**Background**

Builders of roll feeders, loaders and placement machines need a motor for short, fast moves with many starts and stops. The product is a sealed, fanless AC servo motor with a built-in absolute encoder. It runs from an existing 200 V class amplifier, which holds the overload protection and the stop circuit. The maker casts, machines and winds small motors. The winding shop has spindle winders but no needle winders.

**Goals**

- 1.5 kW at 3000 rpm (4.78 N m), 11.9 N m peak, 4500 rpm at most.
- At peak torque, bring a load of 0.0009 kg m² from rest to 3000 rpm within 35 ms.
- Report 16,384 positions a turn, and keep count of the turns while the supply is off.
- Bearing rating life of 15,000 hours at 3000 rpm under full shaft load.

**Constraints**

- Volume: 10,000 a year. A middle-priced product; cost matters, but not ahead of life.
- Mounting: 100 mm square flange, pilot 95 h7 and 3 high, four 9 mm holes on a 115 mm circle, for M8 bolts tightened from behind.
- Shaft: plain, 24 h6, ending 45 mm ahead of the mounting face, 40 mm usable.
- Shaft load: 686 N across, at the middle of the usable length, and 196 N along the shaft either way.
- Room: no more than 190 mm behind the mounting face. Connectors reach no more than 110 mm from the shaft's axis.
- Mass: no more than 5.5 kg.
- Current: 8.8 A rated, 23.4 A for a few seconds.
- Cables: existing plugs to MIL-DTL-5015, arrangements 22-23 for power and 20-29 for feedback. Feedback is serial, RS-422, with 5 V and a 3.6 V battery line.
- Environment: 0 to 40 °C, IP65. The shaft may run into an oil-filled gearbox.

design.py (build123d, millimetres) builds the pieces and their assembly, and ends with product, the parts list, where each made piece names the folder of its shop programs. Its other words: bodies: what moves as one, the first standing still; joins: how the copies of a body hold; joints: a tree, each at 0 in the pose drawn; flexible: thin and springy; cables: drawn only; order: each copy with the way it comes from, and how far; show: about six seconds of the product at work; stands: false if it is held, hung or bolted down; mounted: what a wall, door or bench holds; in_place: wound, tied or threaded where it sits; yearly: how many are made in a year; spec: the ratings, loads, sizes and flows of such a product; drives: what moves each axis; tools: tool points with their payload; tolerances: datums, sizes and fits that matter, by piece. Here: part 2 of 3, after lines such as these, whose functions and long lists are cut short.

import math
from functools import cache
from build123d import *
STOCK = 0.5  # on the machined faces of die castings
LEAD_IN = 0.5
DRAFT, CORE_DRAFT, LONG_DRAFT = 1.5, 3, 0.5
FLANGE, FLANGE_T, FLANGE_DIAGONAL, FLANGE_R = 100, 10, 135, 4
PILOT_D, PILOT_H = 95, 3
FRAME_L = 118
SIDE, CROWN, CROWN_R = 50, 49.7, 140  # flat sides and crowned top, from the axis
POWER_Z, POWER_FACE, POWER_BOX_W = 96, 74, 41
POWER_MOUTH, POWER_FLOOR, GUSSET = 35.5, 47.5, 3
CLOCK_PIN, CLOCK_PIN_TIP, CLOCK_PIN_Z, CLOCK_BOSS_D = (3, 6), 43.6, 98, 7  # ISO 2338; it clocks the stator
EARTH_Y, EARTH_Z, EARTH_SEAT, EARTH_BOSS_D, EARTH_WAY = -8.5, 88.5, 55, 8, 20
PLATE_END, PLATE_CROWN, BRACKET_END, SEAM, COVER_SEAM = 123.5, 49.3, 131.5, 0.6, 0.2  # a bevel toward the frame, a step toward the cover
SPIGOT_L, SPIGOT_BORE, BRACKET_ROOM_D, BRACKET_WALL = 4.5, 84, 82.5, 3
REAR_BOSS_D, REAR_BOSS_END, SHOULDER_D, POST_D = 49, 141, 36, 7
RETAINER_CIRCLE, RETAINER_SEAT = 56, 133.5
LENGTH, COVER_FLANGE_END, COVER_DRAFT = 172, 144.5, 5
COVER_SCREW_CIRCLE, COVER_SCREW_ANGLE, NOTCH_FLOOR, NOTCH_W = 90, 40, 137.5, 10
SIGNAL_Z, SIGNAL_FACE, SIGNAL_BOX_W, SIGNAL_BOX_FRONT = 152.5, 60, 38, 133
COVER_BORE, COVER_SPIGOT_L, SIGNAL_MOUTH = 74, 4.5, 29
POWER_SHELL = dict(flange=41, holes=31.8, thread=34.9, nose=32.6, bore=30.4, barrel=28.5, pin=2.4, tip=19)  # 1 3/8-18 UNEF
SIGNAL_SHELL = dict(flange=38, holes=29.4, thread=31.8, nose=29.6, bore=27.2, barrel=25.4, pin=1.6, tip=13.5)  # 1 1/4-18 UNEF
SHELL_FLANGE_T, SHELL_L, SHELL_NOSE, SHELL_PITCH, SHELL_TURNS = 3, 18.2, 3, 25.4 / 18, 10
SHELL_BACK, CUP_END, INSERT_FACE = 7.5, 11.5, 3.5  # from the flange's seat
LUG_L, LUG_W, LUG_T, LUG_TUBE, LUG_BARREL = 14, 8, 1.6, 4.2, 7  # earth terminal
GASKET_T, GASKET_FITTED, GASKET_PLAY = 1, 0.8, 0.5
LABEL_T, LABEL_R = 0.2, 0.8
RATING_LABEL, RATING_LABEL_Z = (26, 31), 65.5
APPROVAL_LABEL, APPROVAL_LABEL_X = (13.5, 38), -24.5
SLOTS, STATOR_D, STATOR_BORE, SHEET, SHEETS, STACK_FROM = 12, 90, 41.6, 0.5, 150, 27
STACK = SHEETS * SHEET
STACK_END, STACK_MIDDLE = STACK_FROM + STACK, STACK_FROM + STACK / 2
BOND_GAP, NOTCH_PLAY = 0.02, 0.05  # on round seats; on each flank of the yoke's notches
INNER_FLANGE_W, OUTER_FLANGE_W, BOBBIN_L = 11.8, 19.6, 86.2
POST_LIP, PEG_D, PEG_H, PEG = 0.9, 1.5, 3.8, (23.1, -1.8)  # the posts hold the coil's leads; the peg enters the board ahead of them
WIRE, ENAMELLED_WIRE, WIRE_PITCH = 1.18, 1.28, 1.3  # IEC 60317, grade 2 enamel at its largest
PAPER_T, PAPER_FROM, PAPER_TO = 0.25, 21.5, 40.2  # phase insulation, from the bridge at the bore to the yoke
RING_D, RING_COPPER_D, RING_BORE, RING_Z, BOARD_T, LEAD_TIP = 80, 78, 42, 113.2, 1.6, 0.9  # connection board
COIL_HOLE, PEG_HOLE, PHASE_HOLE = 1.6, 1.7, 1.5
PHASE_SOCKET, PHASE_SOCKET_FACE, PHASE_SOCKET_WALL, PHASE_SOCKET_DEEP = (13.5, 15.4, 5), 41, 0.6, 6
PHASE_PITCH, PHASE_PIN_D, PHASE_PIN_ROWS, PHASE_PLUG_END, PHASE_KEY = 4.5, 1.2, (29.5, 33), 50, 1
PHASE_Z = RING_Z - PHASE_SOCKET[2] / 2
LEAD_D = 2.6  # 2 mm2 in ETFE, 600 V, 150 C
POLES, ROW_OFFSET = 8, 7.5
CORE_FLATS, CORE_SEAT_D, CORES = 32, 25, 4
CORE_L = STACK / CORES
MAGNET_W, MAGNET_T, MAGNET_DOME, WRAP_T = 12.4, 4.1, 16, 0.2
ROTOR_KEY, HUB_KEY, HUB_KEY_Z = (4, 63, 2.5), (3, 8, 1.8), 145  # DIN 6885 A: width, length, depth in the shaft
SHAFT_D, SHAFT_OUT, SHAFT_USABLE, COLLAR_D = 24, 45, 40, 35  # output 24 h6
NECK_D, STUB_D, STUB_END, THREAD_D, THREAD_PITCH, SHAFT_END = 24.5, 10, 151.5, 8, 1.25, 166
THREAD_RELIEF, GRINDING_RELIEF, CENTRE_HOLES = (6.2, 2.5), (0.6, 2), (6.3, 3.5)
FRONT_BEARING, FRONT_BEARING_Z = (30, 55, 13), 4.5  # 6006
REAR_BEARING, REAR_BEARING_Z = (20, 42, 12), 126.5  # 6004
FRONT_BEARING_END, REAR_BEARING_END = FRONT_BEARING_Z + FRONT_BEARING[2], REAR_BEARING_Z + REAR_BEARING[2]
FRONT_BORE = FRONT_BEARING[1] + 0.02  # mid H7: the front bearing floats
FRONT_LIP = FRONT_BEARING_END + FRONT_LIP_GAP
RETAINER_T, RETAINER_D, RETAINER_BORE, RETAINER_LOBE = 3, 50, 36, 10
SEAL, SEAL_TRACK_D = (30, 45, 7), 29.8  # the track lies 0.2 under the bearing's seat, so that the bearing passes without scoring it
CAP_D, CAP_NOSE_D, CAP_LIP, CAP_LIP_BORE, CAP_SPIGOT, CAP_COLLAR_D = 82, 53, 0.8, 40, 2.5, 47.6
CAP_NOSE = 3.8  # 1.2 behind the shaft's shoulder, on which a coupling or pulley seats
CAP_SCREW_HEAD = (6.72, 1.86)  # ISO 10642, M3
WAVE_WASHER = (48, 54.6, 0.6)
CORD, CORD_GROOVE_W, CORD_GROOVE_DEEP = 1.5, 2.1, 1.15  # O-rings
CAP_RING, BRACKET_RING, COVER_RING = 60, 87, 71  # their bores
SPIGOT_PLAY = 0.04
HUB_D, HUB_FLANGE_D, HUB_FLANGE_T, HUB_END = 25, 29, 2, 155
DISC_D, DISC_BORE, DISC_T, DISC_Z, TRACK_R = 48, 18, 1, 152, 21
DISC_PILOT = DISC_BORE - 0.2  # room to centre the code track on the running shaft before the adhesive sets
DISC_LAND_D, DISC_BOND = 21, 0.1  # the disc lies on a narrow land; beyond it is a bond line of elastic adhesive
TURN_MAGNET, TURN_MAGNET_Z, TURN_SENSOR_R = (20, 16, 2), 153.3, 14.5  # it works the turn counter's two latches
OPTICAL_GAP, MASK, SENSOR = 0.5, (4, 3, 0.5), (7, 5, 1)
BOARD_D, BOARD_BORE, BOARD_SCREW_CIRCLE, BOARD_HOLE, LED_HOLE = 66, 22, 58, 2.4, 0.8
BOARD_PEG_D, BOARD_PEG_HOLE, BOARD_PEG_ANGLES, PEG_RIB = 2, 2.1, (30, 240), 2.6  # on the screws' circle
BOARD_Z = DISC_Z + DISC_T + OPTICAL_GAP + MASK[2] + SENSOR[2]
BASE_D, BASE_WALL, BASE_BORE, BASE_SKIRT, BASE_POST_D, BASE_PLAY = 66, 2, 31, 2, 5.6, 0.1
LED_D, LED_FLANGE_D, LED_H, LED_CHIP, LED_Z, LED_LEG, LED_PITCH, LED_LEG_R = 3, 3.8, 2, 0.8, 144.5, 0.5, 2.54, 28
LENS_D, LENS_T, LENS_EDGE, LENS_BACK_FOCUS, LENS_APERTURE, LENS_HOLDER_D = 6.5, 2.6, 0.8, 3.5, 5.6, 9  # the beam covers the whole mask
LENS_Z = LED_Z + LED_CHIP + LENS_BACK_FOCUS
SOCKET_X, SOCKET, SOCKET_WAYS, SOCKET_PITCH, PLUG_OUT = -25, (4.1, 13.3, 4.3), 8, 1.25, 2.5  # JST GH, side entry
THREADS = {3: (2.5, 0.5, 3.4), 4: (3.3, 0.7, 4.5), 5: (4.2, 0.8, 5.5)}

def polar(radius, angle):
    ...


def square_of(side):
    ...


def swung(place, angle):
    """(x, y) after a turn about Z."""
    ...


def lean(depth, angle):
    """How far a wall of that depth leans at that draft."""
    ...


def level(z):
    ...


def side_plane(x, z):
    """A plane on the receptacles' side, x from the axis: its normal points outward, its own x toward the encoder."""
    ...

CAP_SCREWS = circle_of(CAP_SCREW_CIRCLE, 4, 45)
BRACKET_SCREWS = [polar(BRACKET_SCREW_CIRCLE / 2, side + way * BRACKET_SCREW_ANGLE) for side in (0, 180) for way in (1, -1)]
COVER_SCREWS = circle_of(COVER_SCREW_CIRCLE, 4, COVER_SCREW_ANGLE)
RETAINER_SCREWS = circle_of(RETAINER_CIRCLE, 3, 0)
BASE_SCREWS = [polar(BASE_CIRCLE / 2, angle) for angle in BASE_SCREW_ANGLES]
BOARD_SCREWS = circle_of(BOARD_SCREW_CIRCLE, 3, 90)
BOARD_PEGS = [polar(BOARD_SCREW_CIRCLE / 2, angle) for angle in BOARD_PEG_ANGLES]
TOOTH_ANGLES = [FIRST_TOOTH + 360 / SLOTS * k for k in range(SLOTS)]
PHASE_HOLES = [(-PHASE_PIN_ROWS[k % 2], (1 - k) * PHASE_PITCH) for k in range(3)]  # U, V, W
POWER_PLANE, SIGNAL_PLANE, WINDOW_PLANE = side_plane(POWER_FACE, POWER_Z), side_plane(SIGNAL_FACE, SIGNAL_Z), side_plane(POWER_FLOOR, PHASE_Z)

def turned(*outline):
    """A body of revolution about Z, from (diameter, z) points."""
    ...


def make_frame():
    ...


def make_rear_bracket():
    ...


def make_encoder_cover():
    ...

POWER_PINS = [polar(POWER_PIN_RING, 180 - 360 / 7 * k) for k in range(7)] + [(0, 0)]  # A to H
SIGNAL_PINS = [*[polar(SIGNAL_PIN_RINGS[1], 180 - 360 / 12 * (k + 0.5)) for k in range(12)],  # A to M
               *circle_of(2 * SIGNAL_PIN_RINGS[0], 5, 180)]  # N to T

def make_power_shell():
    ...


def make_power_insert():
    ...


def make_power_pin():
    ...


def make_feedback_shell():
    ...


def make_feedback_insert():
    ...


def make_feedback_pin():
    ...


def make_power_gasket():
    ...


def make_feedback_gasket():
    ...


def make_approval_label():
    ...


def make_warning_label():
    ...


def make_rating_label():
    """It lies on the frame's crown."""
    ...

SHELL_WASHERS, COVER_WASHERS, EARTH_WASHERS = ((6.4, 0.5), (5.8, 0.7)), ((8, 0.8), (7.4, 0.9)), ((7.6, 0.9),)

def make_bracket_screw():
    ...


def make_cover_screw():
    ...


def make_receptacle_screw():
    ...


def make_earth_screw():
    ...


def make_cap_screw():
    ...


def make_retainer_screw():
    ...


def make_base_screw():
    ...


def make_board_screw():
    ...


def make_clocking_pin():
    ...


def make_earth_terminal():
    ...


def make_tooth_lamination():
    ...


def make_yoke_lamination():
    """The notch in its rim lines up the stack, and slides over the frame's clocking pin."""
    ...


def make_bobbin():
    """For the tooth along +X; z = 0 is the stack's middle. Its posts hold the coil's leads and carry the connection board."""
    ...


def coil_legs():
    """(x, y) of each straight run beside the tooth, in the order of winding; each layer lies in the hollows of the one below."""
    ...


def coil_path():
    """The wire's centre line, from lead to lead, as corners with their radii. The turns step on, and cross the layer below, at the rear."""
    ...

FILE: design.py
def make_coil():
    """27 turns in three layers, drawn over the wire's enamel."""
    corners = coil_path()
    with BuildPart() as coil:
        with BuildLine() as path:
            here = corners[0][0]
            for (before, _), (corner, radius), (after, _) in zip(corners, corners[1:], corners[2:]):
                coming, going = (corner - before).normalized(), (after - corner).normalized()
                Line(here, corner - coming * radius)
                here = corner + going * radius
                TangentArc(corner - coming * radius, here, tangent=coming)
            Line(here, corners[-1][0])
        with BuildSketch(Plane(corners[0][0], z_dir=(0, 0, -1))):
            Circle(ENAMELLED_WIRE / 2)
        sweep(path=path.wire())
    return coil.part


def coil_leads(angle):
    """(x, y) of the start and the end lead of the coil on the tooth at that angle."""
    return [swung(coil_legs()[k], angle) for k in (0, -1)]


PAPER = (BOBBIN_L, PAPER_TO - PAPER_FROM)
BOBBIN_PEGS = [swung(PEG, angle) for angle in TOOTH_ANGLES]


def make_phase_paper():
    """It stands in the middle of a slot, between the flanges of two bobbins, and parts two phases over the coils' whole length."""
    with BuildPart() as paper:
        with BuildSketch():
            RectangleRounded(*PAPER, LABEL_R)
        extrude(amount=PAPER_T)
    return paper.part


def make_connection_board():
    with BuildPart() as board:
        with BuildSketch():
            Circle(RING_D / 2)
            Circle(RING_BORE / 2, mode=Mode.SUBTRACT)
            with Locations(*[lead for angle in TOOTH_ANGLES for lead in coil_leads(angle)]):
                Circle(COIL_HOLE / 2, mode=Mode.SUBTRACT)
            with Locations(BOBBIN_PEGS):
                Circle(PEG_HOLE / 2, mode=Mode.SUBTRACT)
            with Locations(PHASE_HOLES):
                Circle(PHASE_HOLE / 2, mode=Mode.SUBTRACT)
        extrude(amount=BOARD_T)
    return board.part


def phase_plug_body():
    """Along X, about z = 0; two bevelled edges key it."""
    with BuildPart() as body:
        with BuildSketch(Plane.YZ.offset(-PHASE_PLUG_END)) as section:
            Rectangle(*[size - 2 * PHASE_SOCKET_WALL for size in PHASE_SOCKET[1:]])
            chamfer(section.vertices().group_by(Axis.Y)[-1], PHASE_KEY)
        extrude(amount=PHASE_PLUG_END - PHASE_SOCKET_FACE + PHASE_SOCKET_DEEP)
    return body.part


def make_phase_socket():
    """It faces the frame's window; its three pins pass through the connection board."""
    with BuildPart() as socket:
        with Locations((-PHASE_SOCKET_FACE, 0)):
            Box(*PHASE_SOCKET, align=(Align.MIN, Align.CENTER, Align.CENTER))
        with Locations(PHASE_HOLES):
            Cylinder(PHASE_PIN_D / 2, PHASE_SOCKET[2] / 2 + BOARD_T + LEAD_TIP, align=(Align.CENTER, Align.CENTER, Align.MIN))
        add(phase_plug_body(), mode=Mode.SUBTRACT)
    return socket.part


def make_phase_plug():
    with BuildPart() as plug:
        add(phase_plug_body())
        chamfer(plug.edges().group_by(Axis.X)[-1], LEAD_IN)
    return plug.part


# ---------------------------------------------------------------- Rotor

JOURNAL_FIT = 0.01  # k5 on both bearing seats
STUB_PLAY, SEAL_LEAD_IN, SEAT_RAMP = 0.01, 1.2, 0.9
SEAL_TRACK = (SEAL_TRACK_D, SHAFT_USABLE - SHAFT_OUT + SEAL_LEAD_IN, FRONT_BEARING_Z - LEAD_IN)
GROUND_SEATS = [  # diameter, from, to; all in one holding between centres
    (SHAFT_D, -SHAFT_OUT, SHAFT_USABLE - SHAFT_OUT - GRINDING_RELIEF[1]),
    (FRONT_BEARING[0] + JOURNAL_FIT, SEAL_TRACK[2] + SEAT_RAMP, FRONT_BEARING_END - GRINDING_RELIEF[1]),
    (CORE_SEAT_D - 2 * BOND_GAP, STACK_FROM + GRINDING_RELIEF[1], STACK_END),
    (REAR_BEARING[0] + JOURNAL_FIT, REAR_BEARING_Z + GRINDING_RELIEF[1], REAR_BEARING_END - LEAD_IN),
    (STUB_D - STUB_PLAY, REAR_BEARING_END - LEAD_IN + GRINDING_RELIEF[1], STUB_END),
]

# Key, floor from the axis, middle
KEYWAYS = [(ROTOR_KEY, CORE_SEAT_D / 2 - ROTOR_KEY[2], STACK_MIDDLE), (HUB_KEY, STUB_D / 2 - HUB_KEY[2], HUB_KEY_Z)]
HUB_KEYWAY_TOP = KEYWAYS[1][1] + HUB_KEY[0] + 0.2


def make_shaft():
    output, front, core, rear, stub = (d for d, _, _ in GROUND_SEATS)
    step, (under, wide), journal_end = SHAFT_USABLE - SHAFT_OUT, GRINDING_RELIEF, GROUND_SEATS[3][2]
    neck, relief = THREAD_RELIEF
    with BuildPart() as shaft:
        add(turned(
            # Output, and the seal's track with its lead-in
            (0, -SHAFT_OUT), (output - 2, -SHAFT_OUT), (output, 1 - SHAFT_OUT), (output, step), (SEAL_TRACK_D - 2, step),
            (SEAL_TRACK_D, SEAL_TRACK[1]), (SEAL_TRACK_D, SEAL_TRACK[2]),
            # Front journal and collar
            (front, GROUND_SEATS[1][1]), (front, FRONT_BEARING_END), (COLLAR_D - 1, FRONT_BEARING_END), (COLLAR_D, FRONT_BEARING_END + LEAD_IN),
            (COLLAR_D, STACK_FROM - LEAD_IN), (COLLAR_D - 1, STACK_FROM),
            # Core seat, neck and rear journal
            (core, STACK_FROM), (core, STACK_END), (NECK_D, STACK_END + 1), (NECK_D, REAR_BEARING_Z),
            (rear, REAR_BEARING_Z), (rear, journal_end - LEAD_IN), (rear - 1, journal_end),
            # The hub's seat and its thread
            (stub, journal_end), (stub, STUB_END), (STUB_D - 1, STUB_END + LEAD_IN),
            (THREAD_D, STUB_END + LEAD_IN), (THREAD_D, SHAFT_END - 1), (THREAD_D - 2, SHAFT_END), (0, SHAFT_END)))
        # Reliefs and centre holes
        for d, a in ((output, step - wide), (front, FRONT_BEARING_END - wide), (core, STACK_FROM), (rear, REAR_BEARING_Z),
                     (stub, journal_end), (neck + under, STUB_END + LEAD_IN)):
            b = a + (wide if d > THREAD_D else relief)
            add(turned((d - under, a), (COLLAR_D, a), (COLLAR_D, b), (d - under, b)), mode=Mode.SUBTRACT)
        for d, z, way in zip(CENTRE_HOLES, (-SHAFT_OUT, SHAFT_END), (1, -1)):
            add(turned((0, z), (d, z), (0, z + way * lean(d / 2, 60))), mode=Mode.SUBTRACT)
        for key, floor, middle in KEYWAYS:
            with Locations((floor, 0, middle)):
                add(parallel_key(key), mode=Mode.SUBTRACT)
    return shaft.part


def parallel_key(size):
    width, length, _ = size
    with BuildPart() as key:
        with BuildSketch(Plane.YZ):
            SlotOverall(length, width, rotation=90)
        extrude(amount=width)
    return key.part


def make_rotor_key():
    return parallel_key(ROTOR_KEY)


def make_hub_key():
    return parallel_key(HUB_KEY)


FIRST_FLAT = 180 / POLES - ROW_OFFSET / 2  # from the keyway: a core that is turned end for end gives the other row


def core_outline():
    with BuildSketch() as outline:
        RegularPolygon(CORE_FLATS / 2, POLES, major_radius=False, rotation=FIRST_FLAT + 180 / POLES)
        fillet(outline.vertices(), 1)
    return outline.sketch


def core_keyway():
    with BuildSketch() as keyway:
        RectangleRounded(KEYWAYS[0][1] + ROTOR_KEY[0] + 0.3, ROTOR_KEY[0] + SPIGOT_PLAY, 0.25, align=(Align.MIN, Align.CENTER))
    return keyway.sketch


def make_rotor_core(bore=CORE_SEAT_D):
    with BuildPart() as core:
        with BuildSketch():
            add(core_outline())
            Circle(bore / 2, mode=Mode.SUBTRACT)
            add(core_keyway(), mode=Mode.SUBTRACT)
        extrude(amount=CORE_L / 2, both=True)
        for way in (1, -1):
            end, land = way * CORE_L / 2, way * (CORE_L / 2 - LEAD_IN)
            add(turned((0, end), (CORE_SEAT_D + 0.2 + 2 * LEAD_IN, end), (CORE_SEAT_D + 0.2, land), (0, land)), mode=Mode.SUBTRACT)
    return core.part


def make_magnet():
    """Flat-backed and domed, on the flat toward +X."""
    with BuildPart() as magnet:
        with BuildSketch():
            Rectangle(MAGNET_T, MAGNET_W, align=(Align.MIN, Align.CENTER))
            with Locations((MAGNET_T - MAGNET_DOME, 0)):
                Circle(MAGNET_DOME, mode=Mode.INTERSECT)
        extrude(amount=STACK / 4, both=True)
    return magnet.part


def make_magnet_wrap():
    """Aramid roving, taut over the domes of one row."""
    centres = CORE_FLATS / 2 + MAGNET_T - MAGNET_DOME
    with BuildPart() as wrap:
        with BuildSketch():
            with BuildSketch(mode=Mode.PRIVATE) as hull:
                RegularPolygon(centres, POLES)
            offset(hull.sketch, MAGNET_DOME + WRAP_T)
            add(offset(hull.sketch, MAGNET_DOME, mode=Mode.PRIVATE), mode=Mode.SUBTRACT)
        extrude(amount=STACK / 4, both=True)
    return wrap.part


# ---------------------------------------------------------------- Bearings and seals


def bearing_ring(size, outer):
    """One ring of a sealed ball bearing."""
    bore, d, w = size
    lip, rim, ball = bore + 0.32 * (d - bore), d - 0.3 * (d - bore), 0.28 * (d - bore)
    with BuildPart() as ring:
        if outer:  # with its seals, and the balls as one torus
            add(turned((lip + 0.1, 0.4), (rim, 0.4), (rim, 0), (d - 0.8, 0), (d, 0.4), (d, w - 0.4), (d - 0.8, w), (rim, w), (rim, w - 0.4),
                       (lip + 0.1, w - 0.4)))
        else:
            add(turned((bore, 0.4), (bore + 0.8, 0), (lip, 0), (lip, w), (bore + 0.8, w), (bore, w - 0.4)))
        with Locations((0, 0, w / 2)):
            Torus((bore + d) / 4, ball / 2 + (0 if outer else 0.04), mode=Mode.ADD if outer else Mode.SUBTRACT)
    return ring.part


def make_front_bearing_inner():
    return bearing_ring(FRONT_BEARING, False)


def make_front_bearing_outer():
    return bearing_ring(FRONT_BEARING, True)


def make_rear_bearing_inner():
    return bearing_ring(REAR_BEARING, False)


def make_rear_bearing_outer():
    return bearing_ring(REAR_BEARING, True)


def retainer_outline():
    with BuildSketch() as outline:
        Circle(RETAINER_D / 2)
        with PolarLocations(RETAINER_CIRCLE / 2 - RETAINER_LOBE / 2, 3):
            SlotCenterToCenter(RETAINER_LOBE, RETAINER_LOBE)
        fillet([v for v in outline.vertices() if abs(math.hypot(v.X, v.Y) - RETAINER_D / 2) < 0.01 and abs(v.Y) > 1], 2)
    return outline.sketch


def make_bearing_retainer():
    with BuildPart() as plate:
        with BuildSketch():
            add(retainer_outline())
            Circle(RETAINER_BORE / 2, mode=Mode.SUBTRACT)
            with Locations(RETAINER_SCREWS):
                Circle(1.5, mode=Mode.SUBTRACT)
        extrude(amount=RETAINER_T)
    return plate.part


def make_wave_washer():
    bore, d, t = WAVE_WASHER
    wave = (FRONT_BEARING_Z - CAP_SPIGOT - t) / 2
    rims = [Edge.make_spline([(*polar(across / 2, a), wave + wave * math.cos(math.radians(3 * a))) for a in range(0, 360, 10)], periodic=True)
            for across in (bore, d)]
    with BuildPart() as washer:
        extrude(Face.make_surface_from_curves(*rims), amount=t, dir=(0, 0, 1))
    return washer.part


SEAL_Z = CAP_LIP - CAP_NOSE
CAP_END = SEAL_Z + SEAL[2]


@cache
def cap_casting():
    spigot = FRONT_BEARING[1] + 2 * STOCK
    return turned((CAP_LIP_BORE - STOCK - 0.1, -CAP_NOSE), (CAP_NOSE_D, -CAP_NOSE), (CAP_NOSE_D + 2 * (CAP_NOSE - PILOT_H), -PILOT_H),
                  (CAP_D - 1.2, -PILOT_H), (CAP_D - 0.2, LEAD_IN - PILOT_H), (CAP_D, STOCK), (spigot, STOCK), (spigot - 0.2, CAP_SPIGOT + STOCK),
                  (CAP_COLLAR_D + 2 * STOCK, CAP_SPIGOT + STOCK), (CAP_COLLAR_D + STOCK, CAP_END + STOCK), (SEAL[1] - STOCK, CAP_END + STOCK),
                  (SEAL[1] - 3 * STOCK, SEAL_Z + STOCK), (CAP_LIP_BORE - 2 * STOCK, SEAL_Z + STOCK))


def make_seal_cap():
    """It carries the shaft seal, and seats the wave washer that preloads the bearings."""
    spigot, far = FRONT_BEARING[1] - SPIGOT_PLAY, 2 * FLANGE
    with BuildPart() as cap:
        add(cap_casting())
        add(turned((far, 0), (spigot, 0), (spigot, CAP_SPIGOT - 0.3), (spigot - 0.6, CAP_SPIGOT), (CAP_COLLAR_D, CAP_SPIGOT),
                   (CAP_COLLAR_D, CAP_END), (SEAL[1] + 0.6, CAP_END), (SEAL[1], CAP_END - 0.8), (SEAL[1], SEAL_Z), (CAP_LIP_BORE, SEAL_Z),
                   (CAP_LIP_BORE, -10), (0, -10), (0, 10), (far, 10)), mode=Mode.SUBTRACT)
        with Locations(Plane(origin=(0, 0, -PILOT_H), z_dir=(0, 0, -1), x_dir=(1, 0, 0))), Locations(CAP_SCREWS):
            CounterSinkHole(THREADS[3][2] / 2, CAP_SCREW_HEAD[0] / 2, counter_sink_angle=90)
    return cap.part


def make_shaft_seal():
    """Air side on z = 0; both lips as they sit on the shaft. The sprung lip faces out of the motor, to keep a gearbox's oil out."""
    bore, d, w = SEAL_TRACK_D, *SEAL[1:]
    case = [(0.93, 0), (1, 0.1), (1, 0.9), (0.93, 1), (0.76, 1), (0.72, 0.95), (0.72, 0.28)]
    lips = [(0.3, 0.28), (0.25, 0.42), (0.4, 0.6), (0.4, 0.88), (0.3, 0.95), (0.23, 0.95), (0, 0.72), (0.2, 0.28), (0.2, 0.2), (0, 0.12), (0, 0.05),
            (0.22, 0)]
    return turned(*[(bore + a * (d - bore), b * w) for a, b in case], *[(bore + 2 * a * w, b * w) for a, b in lips])


def o_ring(bore):
    with BuildPart() as ring:
        Torus((bore + CORD) / 2, CORD / 2)
    return ring.part


def make_cap_o_ring():
    return o_ring(CAP_RING)


def make_bracket_o_ring():
    return o_ring(BRACKET_RING)


def make_cover_o_ring():
    return o_ring(COVER_RING)


# ---------------------------------------------------------------- Encoder

BASE_FLOOR = REAR_BOSS_END + BASE_WALL
LED_FOOT = LED_Z - 1.1
HUB_BREAK, MAGNET_SEAT_D = 0.3, TURN_MAGNET[1] - 2 * NOTCH_PLAY
HUB_NOSE = [  # from the nut's face: the magnet's seat, the disc's pilot, its land and its bond line
    (MAGNET_SEAT_D - 2 * HUB_BREAK, HUB_END), (MAGNET_SEAT_D, HUB_END - HUB_BREAK), (MAGNET_SEAT_D, TURN_MAGNET_Z),
    (DISC_PILOT - 2 * HUB_BREAK, TURN_MAGNET_Z), (DISC_PILOT, TURN_MAGNET_Z - HUB_BREAK), (DISC_PILOT, DISC_Z), (DISC_LAND_D, DISC_Z),
    (DISC_LAND_D + 2 * LEAD_IN, DISC_Z - DISC_BOND), (HUB_FLANGE_D, DISC_Z - DISC_BOND)]


def make_encoder_hub():
    """Its nut draws it against the rear bearing's inner ring. Ferritic steel grows with heat nearly as the glass disc does."""
    flange = DISC_Z - HUB_FLANGE_T
    with BuildPart() as hub:
        add(turned((STUB_D + 2 * LEAD_IN, REAR_BEARING_END), (HUB_D, REAR_BEARING_END), (HUB_D, flange), (HUB_FLANGE_D, flange), *HUB_NOSE[::-1],
                   (STUB_D, HUB_END), (STUB_D, REAR_BEARING_END + LEAD_IN)))
        with BuildSketch(level(REAR_BEARING_END)):
            Rectangle(HUB_KEYWAY_TOP, HUB_KEY[0], align=(Align.MIN, Align.CENTER))
        extrude(amount=HUB_END - REAR_BEARING_END, mode=Mode.SUBTRACT)
    return hub.part


def make_hub_nut():
    """A lock nut with a nylon insert."""
    with BuildPart() as nut:
        with BuildSketch():
            RegularPolygon(13 / 2, 6, major_radius=False)
        extrude(amount=9.2)
        add(turned((THREAD_D, 0), (13, 0), (16, 0.9), (16, 5.9), (13, 6.8), (12.2, 6.8), (12.2, 8.3), (10.4, 9.2),
                   (THREAD_D, 9.2)), mode=Mode.INTERSECT)
    return nut.part


def make_code_disc():
    with BuildPart() as disc:
        with BuildSketch():
            Circle(DISC_D / 2)
            Circle(DISC_BORE / 2, mode=Mode.SUBTRACT)
        extrude(amount=DISC_T)
    return disc.part


def make_turn_magnet():
    d, bore, high = TURN_MAGNET
    with BuildPart() as ring:
        with BuildSketch():
            Circle(d / 2)
            Circle(bore / 2, mode=Mode.SUBTRACT)
        extrude(amount=high)
    return ring.part


def base_hollows():
    """They core out the feet of the board's posts."""
    with BuildPart() as hollows:
        with BuildSketch(level(REAR_BOSS_END)):
            with Locations(BOARD_SCREWS):
                Circle(BASE_POST_D / 2 - 1.2)
        extrude(amount=2 * BASE_WALL + 0.5, taper=CORE_DRAFT)
    return hollows.part


def make_encoder_base():
    """A cup that is piloted in the bracket: it holds diode and lens under the disc, and the board, on two pegs, above it."""
    high, skirt, holder_top = BOARD_Z - BASE_FLOOR, SHOULDER_D - BASE_PLAY, LENS_Z + LENS_EDGE + LEAD_IN
    lens, diode, peg_top = LENS_D + BASE_PLAY, LED_FLANGE_D + BASE_PLAY, BOARD_Z + BOARD_T + LEAD_IN
    with BuildPart() as base:
        add(turned((BASE_BORE, REAR_BOSS_END - BASE_SKIRT), (skirt - 0.8, REAR_BOSS_END - BASE_SKIRT), (skirt, REAR_BOSS_END - BASE_SKIRT + 0.4),
                   (skirt, REAR_BOSS_END), (BASE_D, REAR_BOSS_END), (BASE_D - 2 * lean(BOARD_Z - REAR_BOSS_END, 1), BOARD_Z),
                   (BASE_D - 2 * BASE_WALL + 2 * lean(high, 1), BOARD_Z), (BASE_D - 2 * BASE_WALL, BASE_FLOOR + 0.6),
                   (BASE_D - 2 * BASE_WALL - 1.2, BASE_FLOOR), (BASE_BORE + 0.2, BASE_FLOOR)))
        with BuildSketch(level(BASE_FLOOR)):
            with Locations(BOARD_SCREWS):
                Circle(BASE_POST_D / 2)
            with Locations(*[Rot(0, 0, angle) * Pos((BOARD_SCREW_CIRCLE + BASE_WALL) / 2, 0) for angle in BOARD_PEG_ANGLES]):
                SlotCenterToCenter(BASE_WALL, PEG_RIB)
        extrude(amount=high, taper=1)
        with Locations(BOARD_PEGS):
            add(turned((0, BOARD_Z), (BOARD_PEG_D, BOARD_Z), (BOARD_PEG_D, peg_top - LEAD_IN), (BOARD_PEG_D - 0.6, peg_top), (0, peg_top)))
        with BuildSketch(level(BASE_FLOOR)):
            with Locations((TRACK_R, 0)):
                Circle(LENS_HOLDER_D / 2)
        extrude(amount=holder_top - BASE_FLOOR, taper=1)
        with BuildSketch(level(BOARD_Z)):
            with Locations(BOARD_SCREWS):
                Circle(0.95)
        extrude(amount=-7.5, taper=LONG_DRAFT, mode=Mode.SUBTRACT)
        with Locations((TRACK_R, 0)):
            add(turned((0, LED_Z), (diode, LED_Z), (diode, LED_Z + 1), (LENS_APERTURE, LENS_Z - 1), (LENS_APERTURE, LENS_Z), (lens, LENS_Z),
                       (lens, LENS_Z + LENS_EDGE), (lens + 0.4, holder_top), (0, holder_top)), mode=Mode.SUBTRACT)
        with BuildSketch(level(holder_top)):  # the way for the diode's legs
            with Locations((TRACK_R - 0.6, 0)):
                Rectangle(LENS_D, LED_PITCH + LED_LEG + 0.5, align=(Align.MIN, Align.CENTER))
        extrude(amount=LED_FOOT - LED_LEG - holder_top, taper=1, mode=Mode.SUBTRACT)
        with BuildSketch(level(BASE_FLOOR)):
            with Locations(BASE_SCREWS):
                Circle(THREADS[3][2] / 2)
        extrude(amount=-BASE_WALL, taper=1, mode=Mode.SUBTRACT)
        add(base_hollows(), mode=Mode.SUBTRACT)
    return base.part


def make_infrared_diode():
    """A flat-topped point source on z = 0, with its legs formed to pass the disc's rim and reach the board."""
    foot, out, top = LED_FOOT - LED_Z, LED_LEG_R - TRACK_R, BOARD_Z + BOARD_T + LEAD_TIP - LED_Z
    with BuildPart() as diode:
        add(turned((0, 0), (LED_FLANGE_D, 0), (LED_FLANGE_D, 1), (LED_D, 1), (LED_D, LED_H), (0, LED_H)))
        for y in (LED_PITCH / 2, -LED_PITCH / 2):
            with BuildLine() as leg:
                FilletPolyline((0, y, 0.5), (0, y, foot), (out, y, foot), (out, y, top), radius=0.8)
            with BuildSketch(Plane((0, y, 0.5))):
                Circle(LED_LEG / 2)
            sweep(path=leg.wire())
    return diode.part


def make_collimating_lens():
    """Its flat side, on z = 0, faces the diode; the aspheric face is drawn as a sphere."""
    with BuildPart() as lens:
        with BuildSketch(Plane.XZ):
            with BuildLine():
                Polyline((0, LENS_T), (0, 0), (LENS_D / 2, 0), (LENS_D / 2, LENS_EDGE))
                TangentArc((0, LENS_T), (LENS_D / 2, LENS_EDGE), tangent=(1, 0))
            make_face()
        revolve(axis=Axis.Z)
    return lens.part


LED_HOLES = [(LED_LEG_R, way * LED_PITCH / 2) for way in (1, -1)]


def make_encoder_board():
    with BuildPart() as board:
        with BuildSketch():
            Circle(BOARD_D / 2)
            Circle(BOARD_BORE / 2, mode=Mode.SUBTRACT)
            with Locations(BOARD_SCREWS):
                Circle(BOARD_HOLE / 2, mode=Mode.SUBTRACT)
            with Locations(BOARD_PEGS):
                Circle(BOARD_PEG_HOLE / 2, mode=Mode.SUBTRACT)
            with Locations(LED_HOLES):
                Circle(LED_HOLE / 2, mode=Mode.SUBTRACT)
        extrude(amount=BOARD_T)
    return board.part


def block(size):
    with BuildPart() as body:
        Box(*size, align=(Align.CENTER, Align.CENTER, Align.MIN))
    return body.part


def make_optical_sensor():
    return block(SENSOR)


def make_index_mask():
    return block(MASK)


def plug_outline():
    """The plug's section, with the rib that keys it."""
    with BuildSketch() as outline:
        with Locations((0, SOCKET[2] / 2 - 0.1)):
            Rectangle(SOCKET[1] - 2.2, SOCKET[2] - 1.7)
            with Locations((0, SOCKET[2] / 2 - 0.9)):
                Rectangle(4, 1)
    return outline.sketch


def make_board_socket():
    with BuildPart() as socket:
        add(block(SOCKET))
        with BuildSketch(Plane.YZ.offset(-SOCKET[0] / 2)):
            add(plug_outline())
        extrude(amount=SOCKET[0] - 1, mode=Mode.SUBTRACT)
    return socket.part


def make_harness_plug():
    with BuildPart() as plug:
        with BuildSketch(Plane.YZ.offset(-SOCKET[0] / 2 - PLUG_OUT)):
            add(plug_outline())
        extrude(amount=SOCKET[0] - 1 + PLUG_OUT)
    return plug.part


# ---------------------------------------------------------------- Assembly

MOTOR = Location(Plane.XZ.shift_origin((0, 0, FLANGE / 2)))  # lying on its flange's edge, the encoder toward -Y
POWER_SEAT, SIGNAL_SEAT = Location(POWER_PLANE.offset(GASKET_FITTED)), Location(SIGNAL_PLANE.offset(GASKET_FITTED))
RECEPTACLES = [(POWER_SEAT, POWER_SHELL), (SIGNAL_SEAT, SIGNAL_SHELL)]
EARTH = Location(side_plane(EARTH_SEAT, EARTH_Z)) * Pos(0, EARTH_Y) * Rot(0, 0, EARTH_WAY)
SLOT_ANGLES = [angle + 180 / SLOTS for angle in TOOTH_ANGLES]
IN_SLOT = Location(Plane(origin=((PAPER_FROM + PAPER_TO) / 2, -PAPER_T / 2, 0), x_dir=(0, 0, 1), z_dir=(0, 1, 0)))
ROWS = [(STACK_MIDDLE - STACK / 4, FIRST_FLAT), (STACK_MIDDLE + STACK / 4, -FIRST_FLAT)]
MAGNETS = [(z, first + 360 / POLES * k) for z, first in ROWS for k in range(POLES)]
BOARD_TOP = BOARD_Z + BOARD_T


def at(z, x=0.0, y=0.0, turn=0.0):
    return MOTOR * Pos(x, y, z) * Rot(0, 0, turn)


if __name__ == "__main__":
    tooth_lamination, yoke_lamination, bobbin, coil = make_tooth_lamination(), make_yoke_lamination(), make_bobbin(), make_coil()
    phase_paper, rotor_core, magnet, magnet_wrap = make_phase_paper(), make_rotor_core(), make_magnet(), make_magnet_wrap()
    power_pin, feedback_pin, receptacle_screw = make_power_pin(), make_feedback_pin(), make_receptacle_screw()
    bracket_screw, cover_screw, cap_screw = make_bracket_screw(), make_cover_screw(), make_cap_screw()
    retainer_screw, base_screw, board_screw = make_retainer_screw(), make_base_screw(), make_board_screw()
    assembly = Compound(children=[
        MOTOR * make_frame(),  # Frame-1
        MOTOR * make_rear_bracket(),  # Rear bracket-1
        MOTOR * make_encoder_cover(),  # Encoder cover-1
        MOTOR * make_seal_cap(),  # Seal cap-1
        *[at(STACK_FROM + k * SHEET, turn=TOOTH_ANGLES[0]) * tooth_lamination for k in range(SHEETS)],  # Tooth lamination
        *[at(STACK_FROM + k * SHEET, turn=TOOTH_ANGLES[0]) * yoke_lamination for k in range(SHEETS)],  # Yoke lamination
        *[at(STACK_MIDDLE, turn=angle) * bobbin for angle in TOOTH_ANGLES],  # Bobbin
        *[at(STACK_MIDDLE, turn=angle) * coil for angle in TOOTH_ANGLES],  # Coil
        *[at(STACK_MIDDLE, turn=angle) * IN_SLOT * phase_paper for angle in SLOT_ANGLES],  # Phase paper
        at(RING_Z) * make_connection_board(),  # Connection board-1
        at(PHASE_Z) * make_phase_socket(),  # Phase socket-1
        at(PHASE_Z) * make_phase_plug(),  # Phase plug-1
        MOTOR * Location(side_plane(CLOCK_PIN_TIP, CLOCK_PIN_Z)) * make_clocking_pin(),  # Clocking pin-1
        MOTOR * make_shaft(),  # Shaft-1
        at(STACK_MIDDLE, KEYWAYS[0][1]) * make_rotor_key(),  # Rotor key-1
        at(HUB_KEY_Z, KEYWAYS[1][1]) * make_hub_key(),  # Hub key-1
        *[at(STACK_FROM + (k + 0.5) * CORE_L) * Rot(180 * (k >= CORES / 2), 0, 0) * rotor_core for k in range(CORES)],  # Rotor core
        *[at(z, turn=angle) * Pos(CORE_FLATS / 2, 0) * magnet for z, angle in MAGNETS],  # Magnet
        *[at(z, turn=first) * magnet_wrap for z, first in ROWS],  # Magnet wrap
        at(FRONT_BEARING_Z) * make_front_bearing_inner(),  # Front bearing inner ring-1
        at(FRONT_BEARING_Z) * make_front_bearing_outer(),  # Front bearing outer ring-1
        at(REAR_BEARING_Z) * make_rear_bearing_inner(),  # Rear bearing inner ring-1
        at(REAR_BEARING_Z) * make_rear_bearing_outer(),  # Rear bearing outer ring-1
        at(REAR_BEARING_Z - RETAINER_T) * make_bearing_retainer(),  # Bearing retainer-1
        at(CAP_SPIGOT) * make_wave_washer(),  # Wave washer-1
        at(CAP_END) * Rot(180, 0, 0) * make_shaft_seal(),  # Shaft seal-1
        at(CORD_GROOVE_DEEP / 2) * make_cap_o_ring(),  # Cap O-ring-1
        at(FRAME_L - SPIGOT_L / 2) * make_bracket_o_ring(),  # Bracket O-ring-1
        at(BRACKET_END + COVER_SPIGOT_L / 2) * make_cover_o_ring(),  # Cover O-ring-1
        MOTOR * make_encoder_base(),  # Encoder base-1
        at(LED_Z, TRACK_R) * make_infrared_diode(),  # Infrared diode-1
        at(LENS_Z, TRACK_R) * make_collimating_lens(),  # Collimating lens-1
        MOTOR * make_encoder_hub(),  # Encoder hub-1
        at(DISC_Z) * make_code_disc(),  # Code disc-1
        at(TURN_MAGNET_Z) * make_turn_magnet(),  # Turn magnet-1
        at(HUB_END) * make_hub_nut(),  # Hub nut-1
        at(BOARD_Z) * make_encoder_board(),  # Encoder board-1
        at(BOARD_Z - SENSOR[2], TRACK_R) * make_optical_sensor(),  # Optical sensor-1
        at(BOARD_Z - SENSOR[2] - MASK[2], TRACK_R) * make_index_mask(),  # Index mask-1
        at(BOARD_TOP, SOCKET_X) * make_board_socket(),  # Board socket-1
        at(BOARD_TOP, SOCKET_X) * make_harness_plug(),  # Harness plug-1
        MOTOR * Location(POWER_PLANE.offset((GASKET_FITTED - GASKET_T) / 2)) * make_power_gasket(),  # Power gasket-1
        MOTOR * POWER_SEAT * make_power_shell(),  # Power receptacle shell-1
        MOTOR * POWER_SEAT * make_power_insert(),  # Power receptacle insert-1
        *[MOTOR * POWER_SEAT * Pos(x, y) * power_pin for x, y in POWER_PINS],  # Power receptacle pin
        MOTOR * Location(SIGNAL_PLANE.offset((GASKET_FITTED - GASKET_T) / 2)) * make_feedback_gasket(),  # Feedback gasket-1
        MOTOR * SIGNAL_SEAT * make_feedback_shell(),  # Feedback receptacle shell-1
        MOTOR * SIGNAL_SEAT * make_feedback_insert(),  # Feedback receptacle insert-1

        *[MOTOR * SIGNAL_SEAT * Pos(x, y) * feedback_pin for x, y in SIGNAL_PINS],  # Feedback receptacle pin
        MOTOR * EARTH * make_earth_terminal(),  # Earth terminal-1
        MOTOR * EARTH * Pos(0, 0, LUG_T) * make_earth_screw(),  # Earth screw-1
        *[MOTOR * seat * Pos(x, y, SHELL_FLANGE_T) * receptacle_screw for seat, shell in RECEPTACLES for x, y in square_of(shell["holes"])],  # Receptacle screw
        *[at(PLATE_END, x, y) * bracket_screw for x, y in BRACKET_SCREWS],  # Bracket screw
        *[at(NOTCH_FLOOR, x, y) * cover_screw for x, y in COVER_SCREWS],  # Cover screw
        *[at(-PILOT_H, x, y) * Rot(180, 0, 0) * cap_screw for x, y in CAP_SCREWS],  # Cap screw
        *[at(RETAINER_SEAT, x, y) * retainer_screw for x, y in RETAINER_SCREWS],  # Retainer screw
        *[at(BASE_FLOOR, x, y) * base_screw for x, y in BASE_SCREWS],  # Base screw
        *[at(BOARD_TOP, x, y) * board_screw for x, y in BOARD_SCREWS],  # Board screw
        at(RATING_LABEL_Z, 0, CROWN) * Rot(-90, 0, 0) * make_rating_label(),  # Rating label-1
        at(LENGTH, APPROVAL_LABEL_X) * make_approval_label(),  # Approval label-1
        at(LENGTH) * make_warning_label(),  # Warning label-1
    ])


# ---------------------------------------------------------------- Product


def point(x, y, z):
    """A point of the motor, in the product's frame."""
    return [round(v, 2) for v in (MOTOR * Pos(x, y, z)).position]


def way(x, y, z):
    return [round(v, 3) for v in Plane(MOTOR).from_local_coords(Vector(x, y, z).normalized()) - MOTOR.position]


def copies(name, count, first=1):
    return [f"{name}-{k}" for k in range(first, first + count)]


def put(names, side, travel):
    return {"put": [names] if isinstance(names, str) else names, "from": side, "travel": travel}


def sems(name, size, length, washers, grams):
    shank = length - sum(t for _, t in washers)
    return {"bought": name, "material": "steel", "finish": BLACK_STEEL, "grams": grams,
            "threads": [{"male": True, "d": size, "pitch": THREADS[size][1], "from": [0, 0, 0], "to": [0, 0, -shank]}]}


def cable(d, colour, stations):
    return {"d": d, "finish": f"{colour} plastic", "through": [["stator", point(*place), way(*heading)] for place, heading in stations]}


SIGNAL_WIRE_D, WIRE_BEND, SPIRAL_R = 0.9, 3, (12.3, 10.5)
POWER_CUPS, SIGNAL_CUPS = CUP_END - POWER_FACE - GASKET_FITTED, CUP_END - SIGNAL_FACE - GASKET_FITTED
# Plug, earth terminal and receptacle are wired on the bench. Each lead lies in a loop of 60 to 90 mm, bent no tighter than three
# diameters, so that the receptacle hangs beside the box while the plug is pushed home and the earth screw tightened.
# The loops of pins A to D, as points: x and y from the axis, z from the receptacle's middle
LEAD_LOOPS = [
    [(-64, -5.5, 15.5), (-63, -12.5, 12.5), (-56.5, -14.5, 5.5), (-54.5, -3.5, -4)],
    [(-65.5, -9.5, 9), (-62, -15.5, 2), (-54, -14, -1.5), (-50, -4.5, -2)],
    [(-63.5, -11, 3.5), (-61, -15, -7), (-55, -9, -13.5), (-51.5, 3.5, -6.5)],
    [(-66, 9.5, 14.5), (-70.5, 16, -6), (-54.5, 11, -9), (-52.5, 6, 1.5)],
]


def smooth_run(points, heading):
    """Stations along a curve through the points, which starts with that heading and ends straight into a solder cup."""
    path = Spline(*points, tangents=(heading, (-1, 0, 0)), tangent_scalars=(1, 1))
    count = round(path.length / 6)
    return [(tuple(path @ (k / count)), tuple(path % (k / count))) for k in range(count + 1)]


def power_loop(start, heading, pin):
    u, v = POWER_PINS[pin]
    return smooth_run([start, *[(x, y, POWER_Z + z) for x, y, z in LEAD_LOOPS[pin]], (POWER_CUPS, v, POWER_Z + u)], heading)


def phase_lead(colour, pin):
    """From the back of the phase plug to its pin."""
    return cable(LEAD_D, colour, power_loop((-PHASE_PLUG_END, PHASE_HOLES[pin][1], PHASE_Z), (-1, 0, 0), pin))


def earth_lead():
    lug, (u, v) = (EARTH * Pos(LUG_L, 0, LUG_TUBE / 2 + 0.1)).position, polar(1, EARTH_WAY)
    return cable(LEAD_D, "#3f9b2f", power_loop(tuple(lug), (0, v, u), 3))


def signal_wire(colour, place, pin):
    """From the plug once round the box, a spiral that lets the receptacle come out and the plug be reached, to its pin."""
    y, z, (u, v) = (place - (SOCKET_WAYS - 1) / 2) * SOCKET_PITCH, BOARD_TOP + SOCKET[2] / 2, SIGNAL_PINS[pin]
    x = -BASE_D / 2 - 2.5 - (SOCKET_WAYS - 1 - place) * SIGNAL_WIRE_D
    angles = range(90, round((math.degrees(math.atan2(v, u)) + 30) % 360) + 280, 30)
    spiral = [polar(SPIRAL_R[0] + (SPIRAL_R[1] - SPIRAL_R[0]) * angle / 360, angle) for angle in angles]
    lead_out = [((SOCKET_X - SOCKET[0] / 2 - PLUG_OUT, y, z), (-1, 0, 0)), ((x + WIRE_BEND, y, z), (-1, 0, 0))]
    loop = [(x, y + WIRE_BEND, z), *[(x, b, SIGNAL_Z + a) for a, b in spiral], (SIGNAL_CUPS, v, SIGNAL_Z + u)]
    return cable(SIGNAL_WIRE_D, colour, lead_out + smooth_run(loop, (0, 1, 0)))


# The plug's ways, from -Y: signal, wire colour, pin of the feedback receptacle
HARNESS = [("BAT", "orange", 5), ("GND", "black", 6), ("+5V", "red", 15), ("SHIELD", "green", 12), ("MD", "blue", 0), ("MDR", "white", 1),
           ("MR", "yellow", 2), ("MRR", "brown", 3)]

REAR, FRONT, OUT, UP = way(0, 0, 1), way(0, 0, -1), way(-1, 0, 0), way(0, 1, 0)
BLACK, BLACK_STEEL, OLIVE = "#2c2e2d paint", "#232423 paint", "#35342a paint"
POWER_RECEPTACLE = "box receptacle MS3102A22-23P, 8 pins, 250 V 23 A"
FEEDBACK_RECEPTACLE = "box receptacle MS3102A20-29P, 17 pins, 13 A"
FRONT_BALL_BEARING = "ball bearing 6006-2RZ, 30 x 55 x 13, sealed without contact, polyurea grease to 150 C"
REAR_BALL_BEARING = "ball bearing 6004-2RZ, 20 x 42 x 12, sealed without contact, polyurea grease to 150 C"
TEETH, YOKES = copies("Tooth lamination", SHEETS), copies("Yoke lamination", SHEETS)
BOBBINS, COILS, PAPERS = copies("Bobbin", SLOTS), copies("Coil", SLOTS), copies("Phase paper", SLOTS)
ROTOR_CORES, MAGNET_COPIES = copies("Rotor core", CORES), copies("Magnet", len(MAGNETS))
POWER_UNIT = ["Power receptacle shell-1", "Power receptacle insert-1", *copies("Power receptacle pin", len(POWER_PINS))]
FEEDBACK_UNIT = ["Feedback receptacle shell-1", "Feedback receptacle insert-1", *copies("Feedback receptacle pin", len(SIGNAL_PINS))]

# Bearing seats: bands on the sizes as drawn, which give the ISO 286 fits 55 H7, 30 k5 and 20 k5
FRONT_BORE_BAND, JOURNAL_BAND = [-0.02, 0.01], [-0.008, 0.001]
COAXIAL, SHOULDER_PLACE = 0.02, 0.1  # the output end to the front journal; one bearing's shoulder to the other's
ON_JOURNALS = [[0, (bore + JOURNAL_FIT) / 2, z + width / 2]
               for (bore, _, width), z in ((FRONT_BEARING, FRONT_BEARING_Z), (REAR_BEARING, REAR_BEARING_Z))]
ON_FRONT_BORE = [0, FRONT_BORE / 2, FRONT_LIP / 2]

product = {
    "name": "AC servo motor, 1.5 kW, 100 mm flange",
    "yearly": 10000,
    "pieces": {
        "Frame": {"folder": "frame", "material": "aluminium A380", "finish": BLACK},
        "Rear bracket": {"folder": "rear_bracket", "material": "aluminium A380", "finish": BLACK},
        "Encoder cover": {"folder": "encoder_cover", "material": "aluminium A380", "finish": BLACK},
        "Seal cap": {"folder": "seal_cap", "material": "aluminium A380", "finish": BLACK},
        "Tooth lamination": {"folder": "tooth_lamination", "material": "electrical steel M400-50A", "finish": "steel"},
        "Yoke lamination": {"folder": "yoke_lamination", "material": "electrical steel M400-50A", "finish": "steel"},
        "Bobbin": {"folder": "bobbin", "material": "PPS-GF40", "finish": "#b9a27a plastic"},
        "Coil": {"folder": "coil", "material": "copper", "finish": "copper"},  # enamelled wire, grade 2, in a class F system
        "Phase paper": {"folder": "phase_paper", "material": "aramid paper", "finish": "#e9e0c4 plastic"},
        "Connection board": {"folder": "connection_board", "material": "FR4", "finish": "green plastic"},
        "Shaft": {"folder": "shaft", "material": "steel C45", "finish": "bright steel",
                  "threads": [{"male": True, "d": THREAD_D, "pitch": THREAD_PITCH, "from": [0, 0, SHAFT_END],
                               "to": [0, 0, STUB_END + LEAD_IN + THREAD_RELIEF[1]]}]},
        "Rotor core": {"folder": "rotor_core", "material": "sintered steel", "finish": "steel"},
        "Bearing retainer": {"folder": "bearing_retainer", "material": "structural steel S355", "finish": "zinc steel"},
        "Encoder base": {"folder": "encoder_base", "material": "PPS-GF40", "finish": "black plastic"},
        "Encoder hub": {"folder": "encoder_hub", "material": "stainless steel 430", "finish": "bright steel"},
        "Encoder board": {"folder": "encoder_board", "material": "FR4", "finish": "green plastic"},
        "Power gasket": {"folder": "power_gasket", "material": "rubber NBR", "finish": "black rubber"},
        "Feedback gasket": {"folder": "feedback_gasket", "material": "rubber NBR", "finish": "black rubber"},
        "Rating label": {"folder": "rating_label", "material": "PET", "finish": "#dcdedd plastic"},
        "Approval label": {"folder": "approval_label", "material": "PET", "finish": "#dcdedd plastic"},
        "Warning label": {"folder": "warning_label", "material": "PET", "finish": "#e8e8de plastic"},
        "Hub key": {"bought": "parallel key DIN6885 A 3 x 3 x 8, steel C45", "material": "steel C45", "finish": "bright steel", "grams": 0.5},
        "Rotor key": {"bought": "parallel key DIN6885 A 4 x 4 x 63, steel C45", "material": "steel C45", "finish": "bright steel", "grams": 7.8},
        "Clocking pin": {"bought": "ISO2338 3x6"},
        "Magnet": {"bought": "loaf magnet NdFeB N48SH 37.5 x 12.4 x 4.1, nickel-plated", "material": "NdFeB", "finish": "nickel", "grams": 12.9},
        "Magnet wrap": {"bought": "aramid roving 1580 dtex in epoxy", "material": "aramid cord", "finish": "#c9a838 plastic", "grams": 1.3},
        "Front bearing inner ring": {"bought": FRONT_BALL_BEARING, "material": "bearing steel 100Cr6", "finish": "bright steel", "grams": 38},
        "Front bearing outer ring": {"bought": FRONT_BALL_BEARING, "material": "bearing steel 100Cr6", "finish": "bright steel", "grams": 78},
        "Rear bearing inner ring": {"bought": REAR_BALL_BEARING, "material": "bearing steel 100Cr6", "finish": "bright steel", "grams": 22},
        "Rear bearing outer ring": {"bought": REAR_BALL_BEARING, "material": "bearing steel 100Cr6", "finish": "bright steel", "grams": 47},
        "Wave washer": {"bought": "wave spring washer for bearing 6006, 54.6 x 48 x 0.6, free height 4.2, 100 N", "material": "spring steel",
                        "finish": "bright steel", "grams": 2.5, "flexible": True},
        "Shaft seal": {"bought": "rotary shaft seal 30 x 45 x 7, type AS, FKM", "material": "rubber FKM", "finish": "black rubber", "grams": 14},
        "Cap O-ring": {"bought": f"ORING {CAP_RING}x{CORD}"},
        "Bracket O-ring": {"bought": f"ORING {BRACKET_RING}x{CORD}"},
        "Cover O-ring": {"bought": f"ORING {COVER_RING}x{CORD}"},
        "Infrared diode": {"bought": "point-source infrared LED 3 mm, flat top, 50 um spot, 850 nm, 1.5 V 20 mA, formed legs", "material": "epoxy",
                           "finish": "clear", "grams": 0.2},
        "Collimating lens": {"bought": "moulded glass asphere, 6.5 across, focal length 5", "material": "glass", "finish": "clear", "grams": 0.15},
        "Code disc": {"bought": "chromed glass code disc 48 x 18 x 1, absolute, three nonius tracks, 14 bit", "material": "glass", "finish": "clear",
                      "grams": 3.9},
        "Index mask": {"bought": "chromed glass reticle 4 x 3 x 0.5", "material": "glass", "finish": "clear", "grams": 0.02},
        "Optical sensor": {"bought": "optical encoder chip with photodiode array, 14 bit, SPI, 5 V, to 125 C", "material": "epoxy",
                           "finish": "black plastic", "grams": 0.1},
        "Turn magnet": {"bought": "ring magnet NdFeB N35SH 20 x 16 x 2, magnetised across, nickel-plated", "material": "NdFeB", "finish": "nickel",
                        "grams": 1.7},
        "Phase socket": {"bought": "right-angle board connector, 3 ways at 4.5, keyed, 600 V 20 A, to 150 C", "material": "PPS",
                         "finish": "black plastic", "grams": 1.6},
        "Phase plug": {"bought": "latching crimp plug, 3 ways at 4.5, keyed, 600 V 20 A, to 150 C", "material": "PPS", "finish": "#ece6d2 plastic",
                       "grams": 1.4},
        "Board socket": {"bought": "board connector JST SM08B-GHS-TB, 8 ways, 1 A", "material": "PA9T", "finish": "#ece6d2 plastic", "grams": 0.3},
        "Harness plug": {"bought": "crimp plug JST GHR-08V-S, 8 ways, 1 A", "material": "PBT", "finish": "white plastic", "grams": 0.2},
        "Power receptacle shell": {"bought": POWER_RECEPTACLE, "material": "aluminium", "finish": OLIVE, "grams": 26},
        "Power receptacle insert": {"bought": POWER_RECEPTACLE, "material": "diallyl phthalate", "finish": "black plastic", "grams": 9},
        "Power receptacle pin": {"bought": POWER_RECEPTACLE, "material": "brass", "finish": "silver", "grams": 1.1},
        "Feedback receptacle shell": {"bought": FEEDBACK_RECEPTACLE, "material": "aluminium", "finish": OLIVE, "grams": 22},
        "Feedback receptacle insert": {"bought": FEEDBACK_RECEPTACLE, "material": "diallyl phthalate", "finish": "black plastic", "grams": 7},
        "Feedback receptacle pin": {"bought": FEEDBACK_RECEPTACLE, "material": "brass", "finish": "silver", "grams": 0.45},
        "Earth terminal": {"bought": "bare ring terminal 2.5 mm2, M4", "material": "copper, tinned", "finish": "tin", "grams": 1.2},
        "Earth screw": sems("pan head screw M4 x 8 with captive lock washer", 4, 8, EARTH_WASHERS, 1.9) | {"finish": "zinc steel"},
        "Receptacle screw": sems("pan head screw M3 x 10 with captive spring and plain washer", 3, 10, SHELL_WASHERS, 1),
        "Cover screw": sems("socket cap screw M4 x 16 with captive spring and plain washer", 4, 16, COVER_WASHERS, 2.9),
        "Bracket screw": {"bought": "ISO4762 M5x16", "material": "steel", "finish": BLACK_STEEL},
        "Cap screw": {"bought": "ISO10642 M3x10", "material": "steel", "finish": BLACK_STEEL},
        "Retainer screw": {"bought": "ISO4762 M3x10"},
        "Base screw": {"bought": "ISO4762 M3x8"},
        "Board screw": {"bought": "TAPPING 2.2x6.5"},
        "Hub nut": {"bought": "ISO7040 M8"},
    },
    "tolerances": {
        "Frame": {"datums": [[0, (PILOT_D + FLANGE) / 4, 0], ON_FRONT_BORE, [-POWER_FLOOR, 0, CLOCK_PIN_Z]],
                  "features": [{"at": ON_FRONT_BORE, "size": FRONT_BORE_BAND},
                               {"at": [0, PILOT_D / 2, -PILOT_H / 2], "size": "h7"}]},
        "Shaft": {"datums": [[0, (FRONT_BEARING[0] + COLLAR_D) / 4, FRONT_BEARING_END], ON_JOURNALS[0]],
                  "features": [*[{"at": place, "size": JOURNAL_BAND} for place in ON_JOURNALS],
                               {"at": [0, SHAFT_D / 2, SHAFT_USABLE / 2 - SHAFT_OUT], "size": "h6", "position": COAXIAL},
                               {"at": [0, (REAR_BEARING[0] + NECK_D) / 4, REAR_BEARING_Z], "place": SHOULDER_PLACE}]},
    },
    "bodies": {
        "stator": ["Frame-1"],
        "rotor": ["Shaft-1", "Rotor key-1", "Hub key-1", *ROTOR_CORES, *MAGNET_COPIES, *copies("Magnet wrap", 2), "Front bearing inner ring-1",
                  "Rear bearing inner ring-1", "Encoder hub-1", "Code disc-1", "Turn magnet-1", "Hub nut-1"],
    },
    "joins": [
        *[[a, b, "glue"] for stack in (TEETH, YOKES) for a, b in zip(stack, stack[1:])],
        *[[yoke, other, "glue"] for yoke, teeth in zip(YOKES, TEETH) for other in (teeth, "Frame-1")],
        *[[spool, TEETH[SHEETS // 2], "glue"] for spool in BOBBINS],
        *[[wire, spool, "linked"] for wire, spool in zip(COILS, BOBBINS)],
        *[[wire, "Connection board-1", "solder"] for wire in COILS],
        *[[paper, spool, "glue"] for paper, spool in zip(PAPERS, BOBBINS)],
        *[[spool, "Connection board-1", "glue"] for spool in BOBBINS],
        ["Phase socket-1", "Connection board-1", "solder"],
        ["Phase plug-1", "Phase socket-1", "press"],  # its latch isn't drawn
        ["Clocking pin-1", "Frame-1", "press"],
        *[[core, "Shaft-1", "glue"] for core in ROTOR_CORES],  # retaining compound takes up the key's play
        *[[name, core, "glue"] for k, name in enumerate(MAGNET_COPIES) for core in (ROTOR_CORES[:2] if k < POLES else ROTOR_CORES[2:])],
        *[[f"Magnet wrap-{k // POLES + 1}", name, "glue"] for k, name in enumerate(MAGNET_COPIES)],
        ["Front bearing inner ring-1", "Shaft-1", "press"],
        ["Rear bearing inner ring-1", "Shaft-1", "press"],
        ["Shaft seal-1", "Seal cap-1", "press"],
        ["Code disc-1", "Encoder hub-1", "glue"],
        ["Turn magnet-1", "Encoder hub-1", "glue"],
        ["Infrared diode-1", "Encoder base-1", "glue"],
        ["Collimating lens-1", "Encoder base-1", "glue"],
        ["Infrared diode-1", "Encoder board-1", "solder"],
        ["Optical sensor-1", "Encoder board-1", "solder"],
        ["Index mask-1", "Optical sensor-1", "glue"],
        ["Board socket-1", "Encoder board-1", "solder"],
        ["Harness plug-1", "Board socket-1", "press"],  # the plug has a latch, which isn't drawn
        ["Rating label-1", "Frame-1", "glue"],
        ["Approval label-1", "Encoder cover-1", "glue"],
        ["Warning label-1", "Encoder cover-1", "glue"],
    ],
    "joints": [{"name": "shaft", "type": "hinge", "on": "stator", "moves": "rotor", "at": point(0, 0, FRONT_BEARING_Z), "axis": FRONT}],
    # 108 turns a phase, with the magnets at 130 C, give 5.2 N m at the rated 8.8 A and 12.1 N m at the peak 23.4 A; 4500 rpm at most.
    "drives": [{"joint": "shaft", "by": ["Tooth lamination-75", "Magnet-1"], "rated": 4.78, "peak": 11.9, "speed": 27000, "brake": False}],
    "tools": [{"on": "Shaft-1", "at": point(0, 0, -SHAFT_OUT + SHAFT_USABLE / 2), "payload_kg": 70}],
    # Supply rails, all from the amplifier in its own cabinet, which also holds the overload protection and the stop circuit:
    #   (nothing here hangs on the mains: the amplifier is fused, and limits the current)
    #   U, V, W: three-phase 200 V class, 8.8 A rated, 23.4 A for seconds; pins A, B, C -> three 2 mm2 leads -> phase plug -> connection
    #     board -> 4 coils a phase, in star
    #   Earth: pin D -> 2 mm2 lead -> ring terminal on the frame. No brake: pins G and H stay free
    #   +5V: 0.1 A for optical sensor, diode, line driver and controller; feedback receptacle -> harness -> plug -> encoder board
    #   BAT: 3.6 V, under 0.02 mA, in the same harness; it feeds only the sleeping controller and the two latches that count the turns
    #   MR/MRR (request) and MD/MDR (position): RS-422 pairs between the amplifier and the board's line driver, in the same harness
    "cables": [
        *[phase_lead(colour, pin) for pin, colour in enumerate(("red", "white", "black"))],
        earth_lead(),
        *[signal_wire(colour, place, pin) for place, (_, colour, pin) in enumerate(HARNESS)],
    ],
    "order": [
        # Strip varies in thickness, so both stacks are made up by height, with a few sheets more or fewer: 0.1 to 0.6 under the drawn
        # height, to enter the shortest bobbin. Teeth, yoke and the bobbins' windows are lined up at the front face
        {"group": "yoke", "steps": [put(name, REAR, 2) for name in YOKES]},
        *[{"group": f"pole {k + 1}", "steps": [{"put": [spool]}, {"put": [wire], "in_place": "wound"}]}
          for k, (wire, spool) in enumerate(zip(COILS, BOBBINS))],
        {"group": "star board", "steps": [{"put": ["Connection board-1"]}, put("Phase socket-1", FRONT, 5)]},
        {"group": "wound stator", "steps": [
            *[put(name, REAR, 2) for name in TEETH],
            *[put(f"@pole {k + 1}", way(*polar(1, angle), 0), 22) for k, angle in enumerate(TOOTH_ANGLES)],
            put("@yoke", FRONT, 90),  # warmed to 150 C, which opens it by 0.06 a side
            put(PAPERS, FRONT, 90),  # up to the bobbins' posts
            put("@star board", REAR, 10)]},  # the bobbins' pegs enter first, and lead the holes over the coils' leads
        {"group": "rear end", "steps": [
            {"put": ["Rear bracket-1"]},
            put("Bracket O-ring-1", FRONT, 10),
            put("Cover O-ring-1", REAR, 15),
            put(["Rear bearing inner ring-1", "Rear bearing outer ring-1"], FRONT, 30),
            put("Bearing retainer-1", FRONT, 20),
            put(copies("Retainer screw", 3), REAR, 25)]},
        {"group": "rotor unit", "steps": [
            {"put": ["Shaft-1"]},
            put(["Rotor key-1", "Hub key-1"], way(1, 0, 0), 12),
            *[put(core, REAR, 145) for core in ROTOR_CORES],
            *[put(name, way(*polar(1, angle), 0), 10) for name, (_, angle) in zip(MAGNET_COPIES, MAGNETS)],
            *[{"put": [name], "in_place": "wound"} for name in copies("Magnet wrap", 2)],
            put("@rear end", REAR, 60)]},
        {"group": "sealed cap", "steps": [{"put": ["Seal cap-1"]}, put("Shaft seal-1", REAR, 15)]},
        {"group": "read head", "steps": [
            {"put": ["Encoder board-1"]},
            put("Optical sensor-1", FRONT, 5),
            put("Index mask-1", FRONT, 5),
            put("Board socket-1", REAR, 5)]},
        {"put": ["Frame-1"]},
        put("Clocking pin-1", OUT, 35),  # down onto a gauge in the stator's seat, which sets its tip within 0.1
        put("@wound stator", REAR, 110),
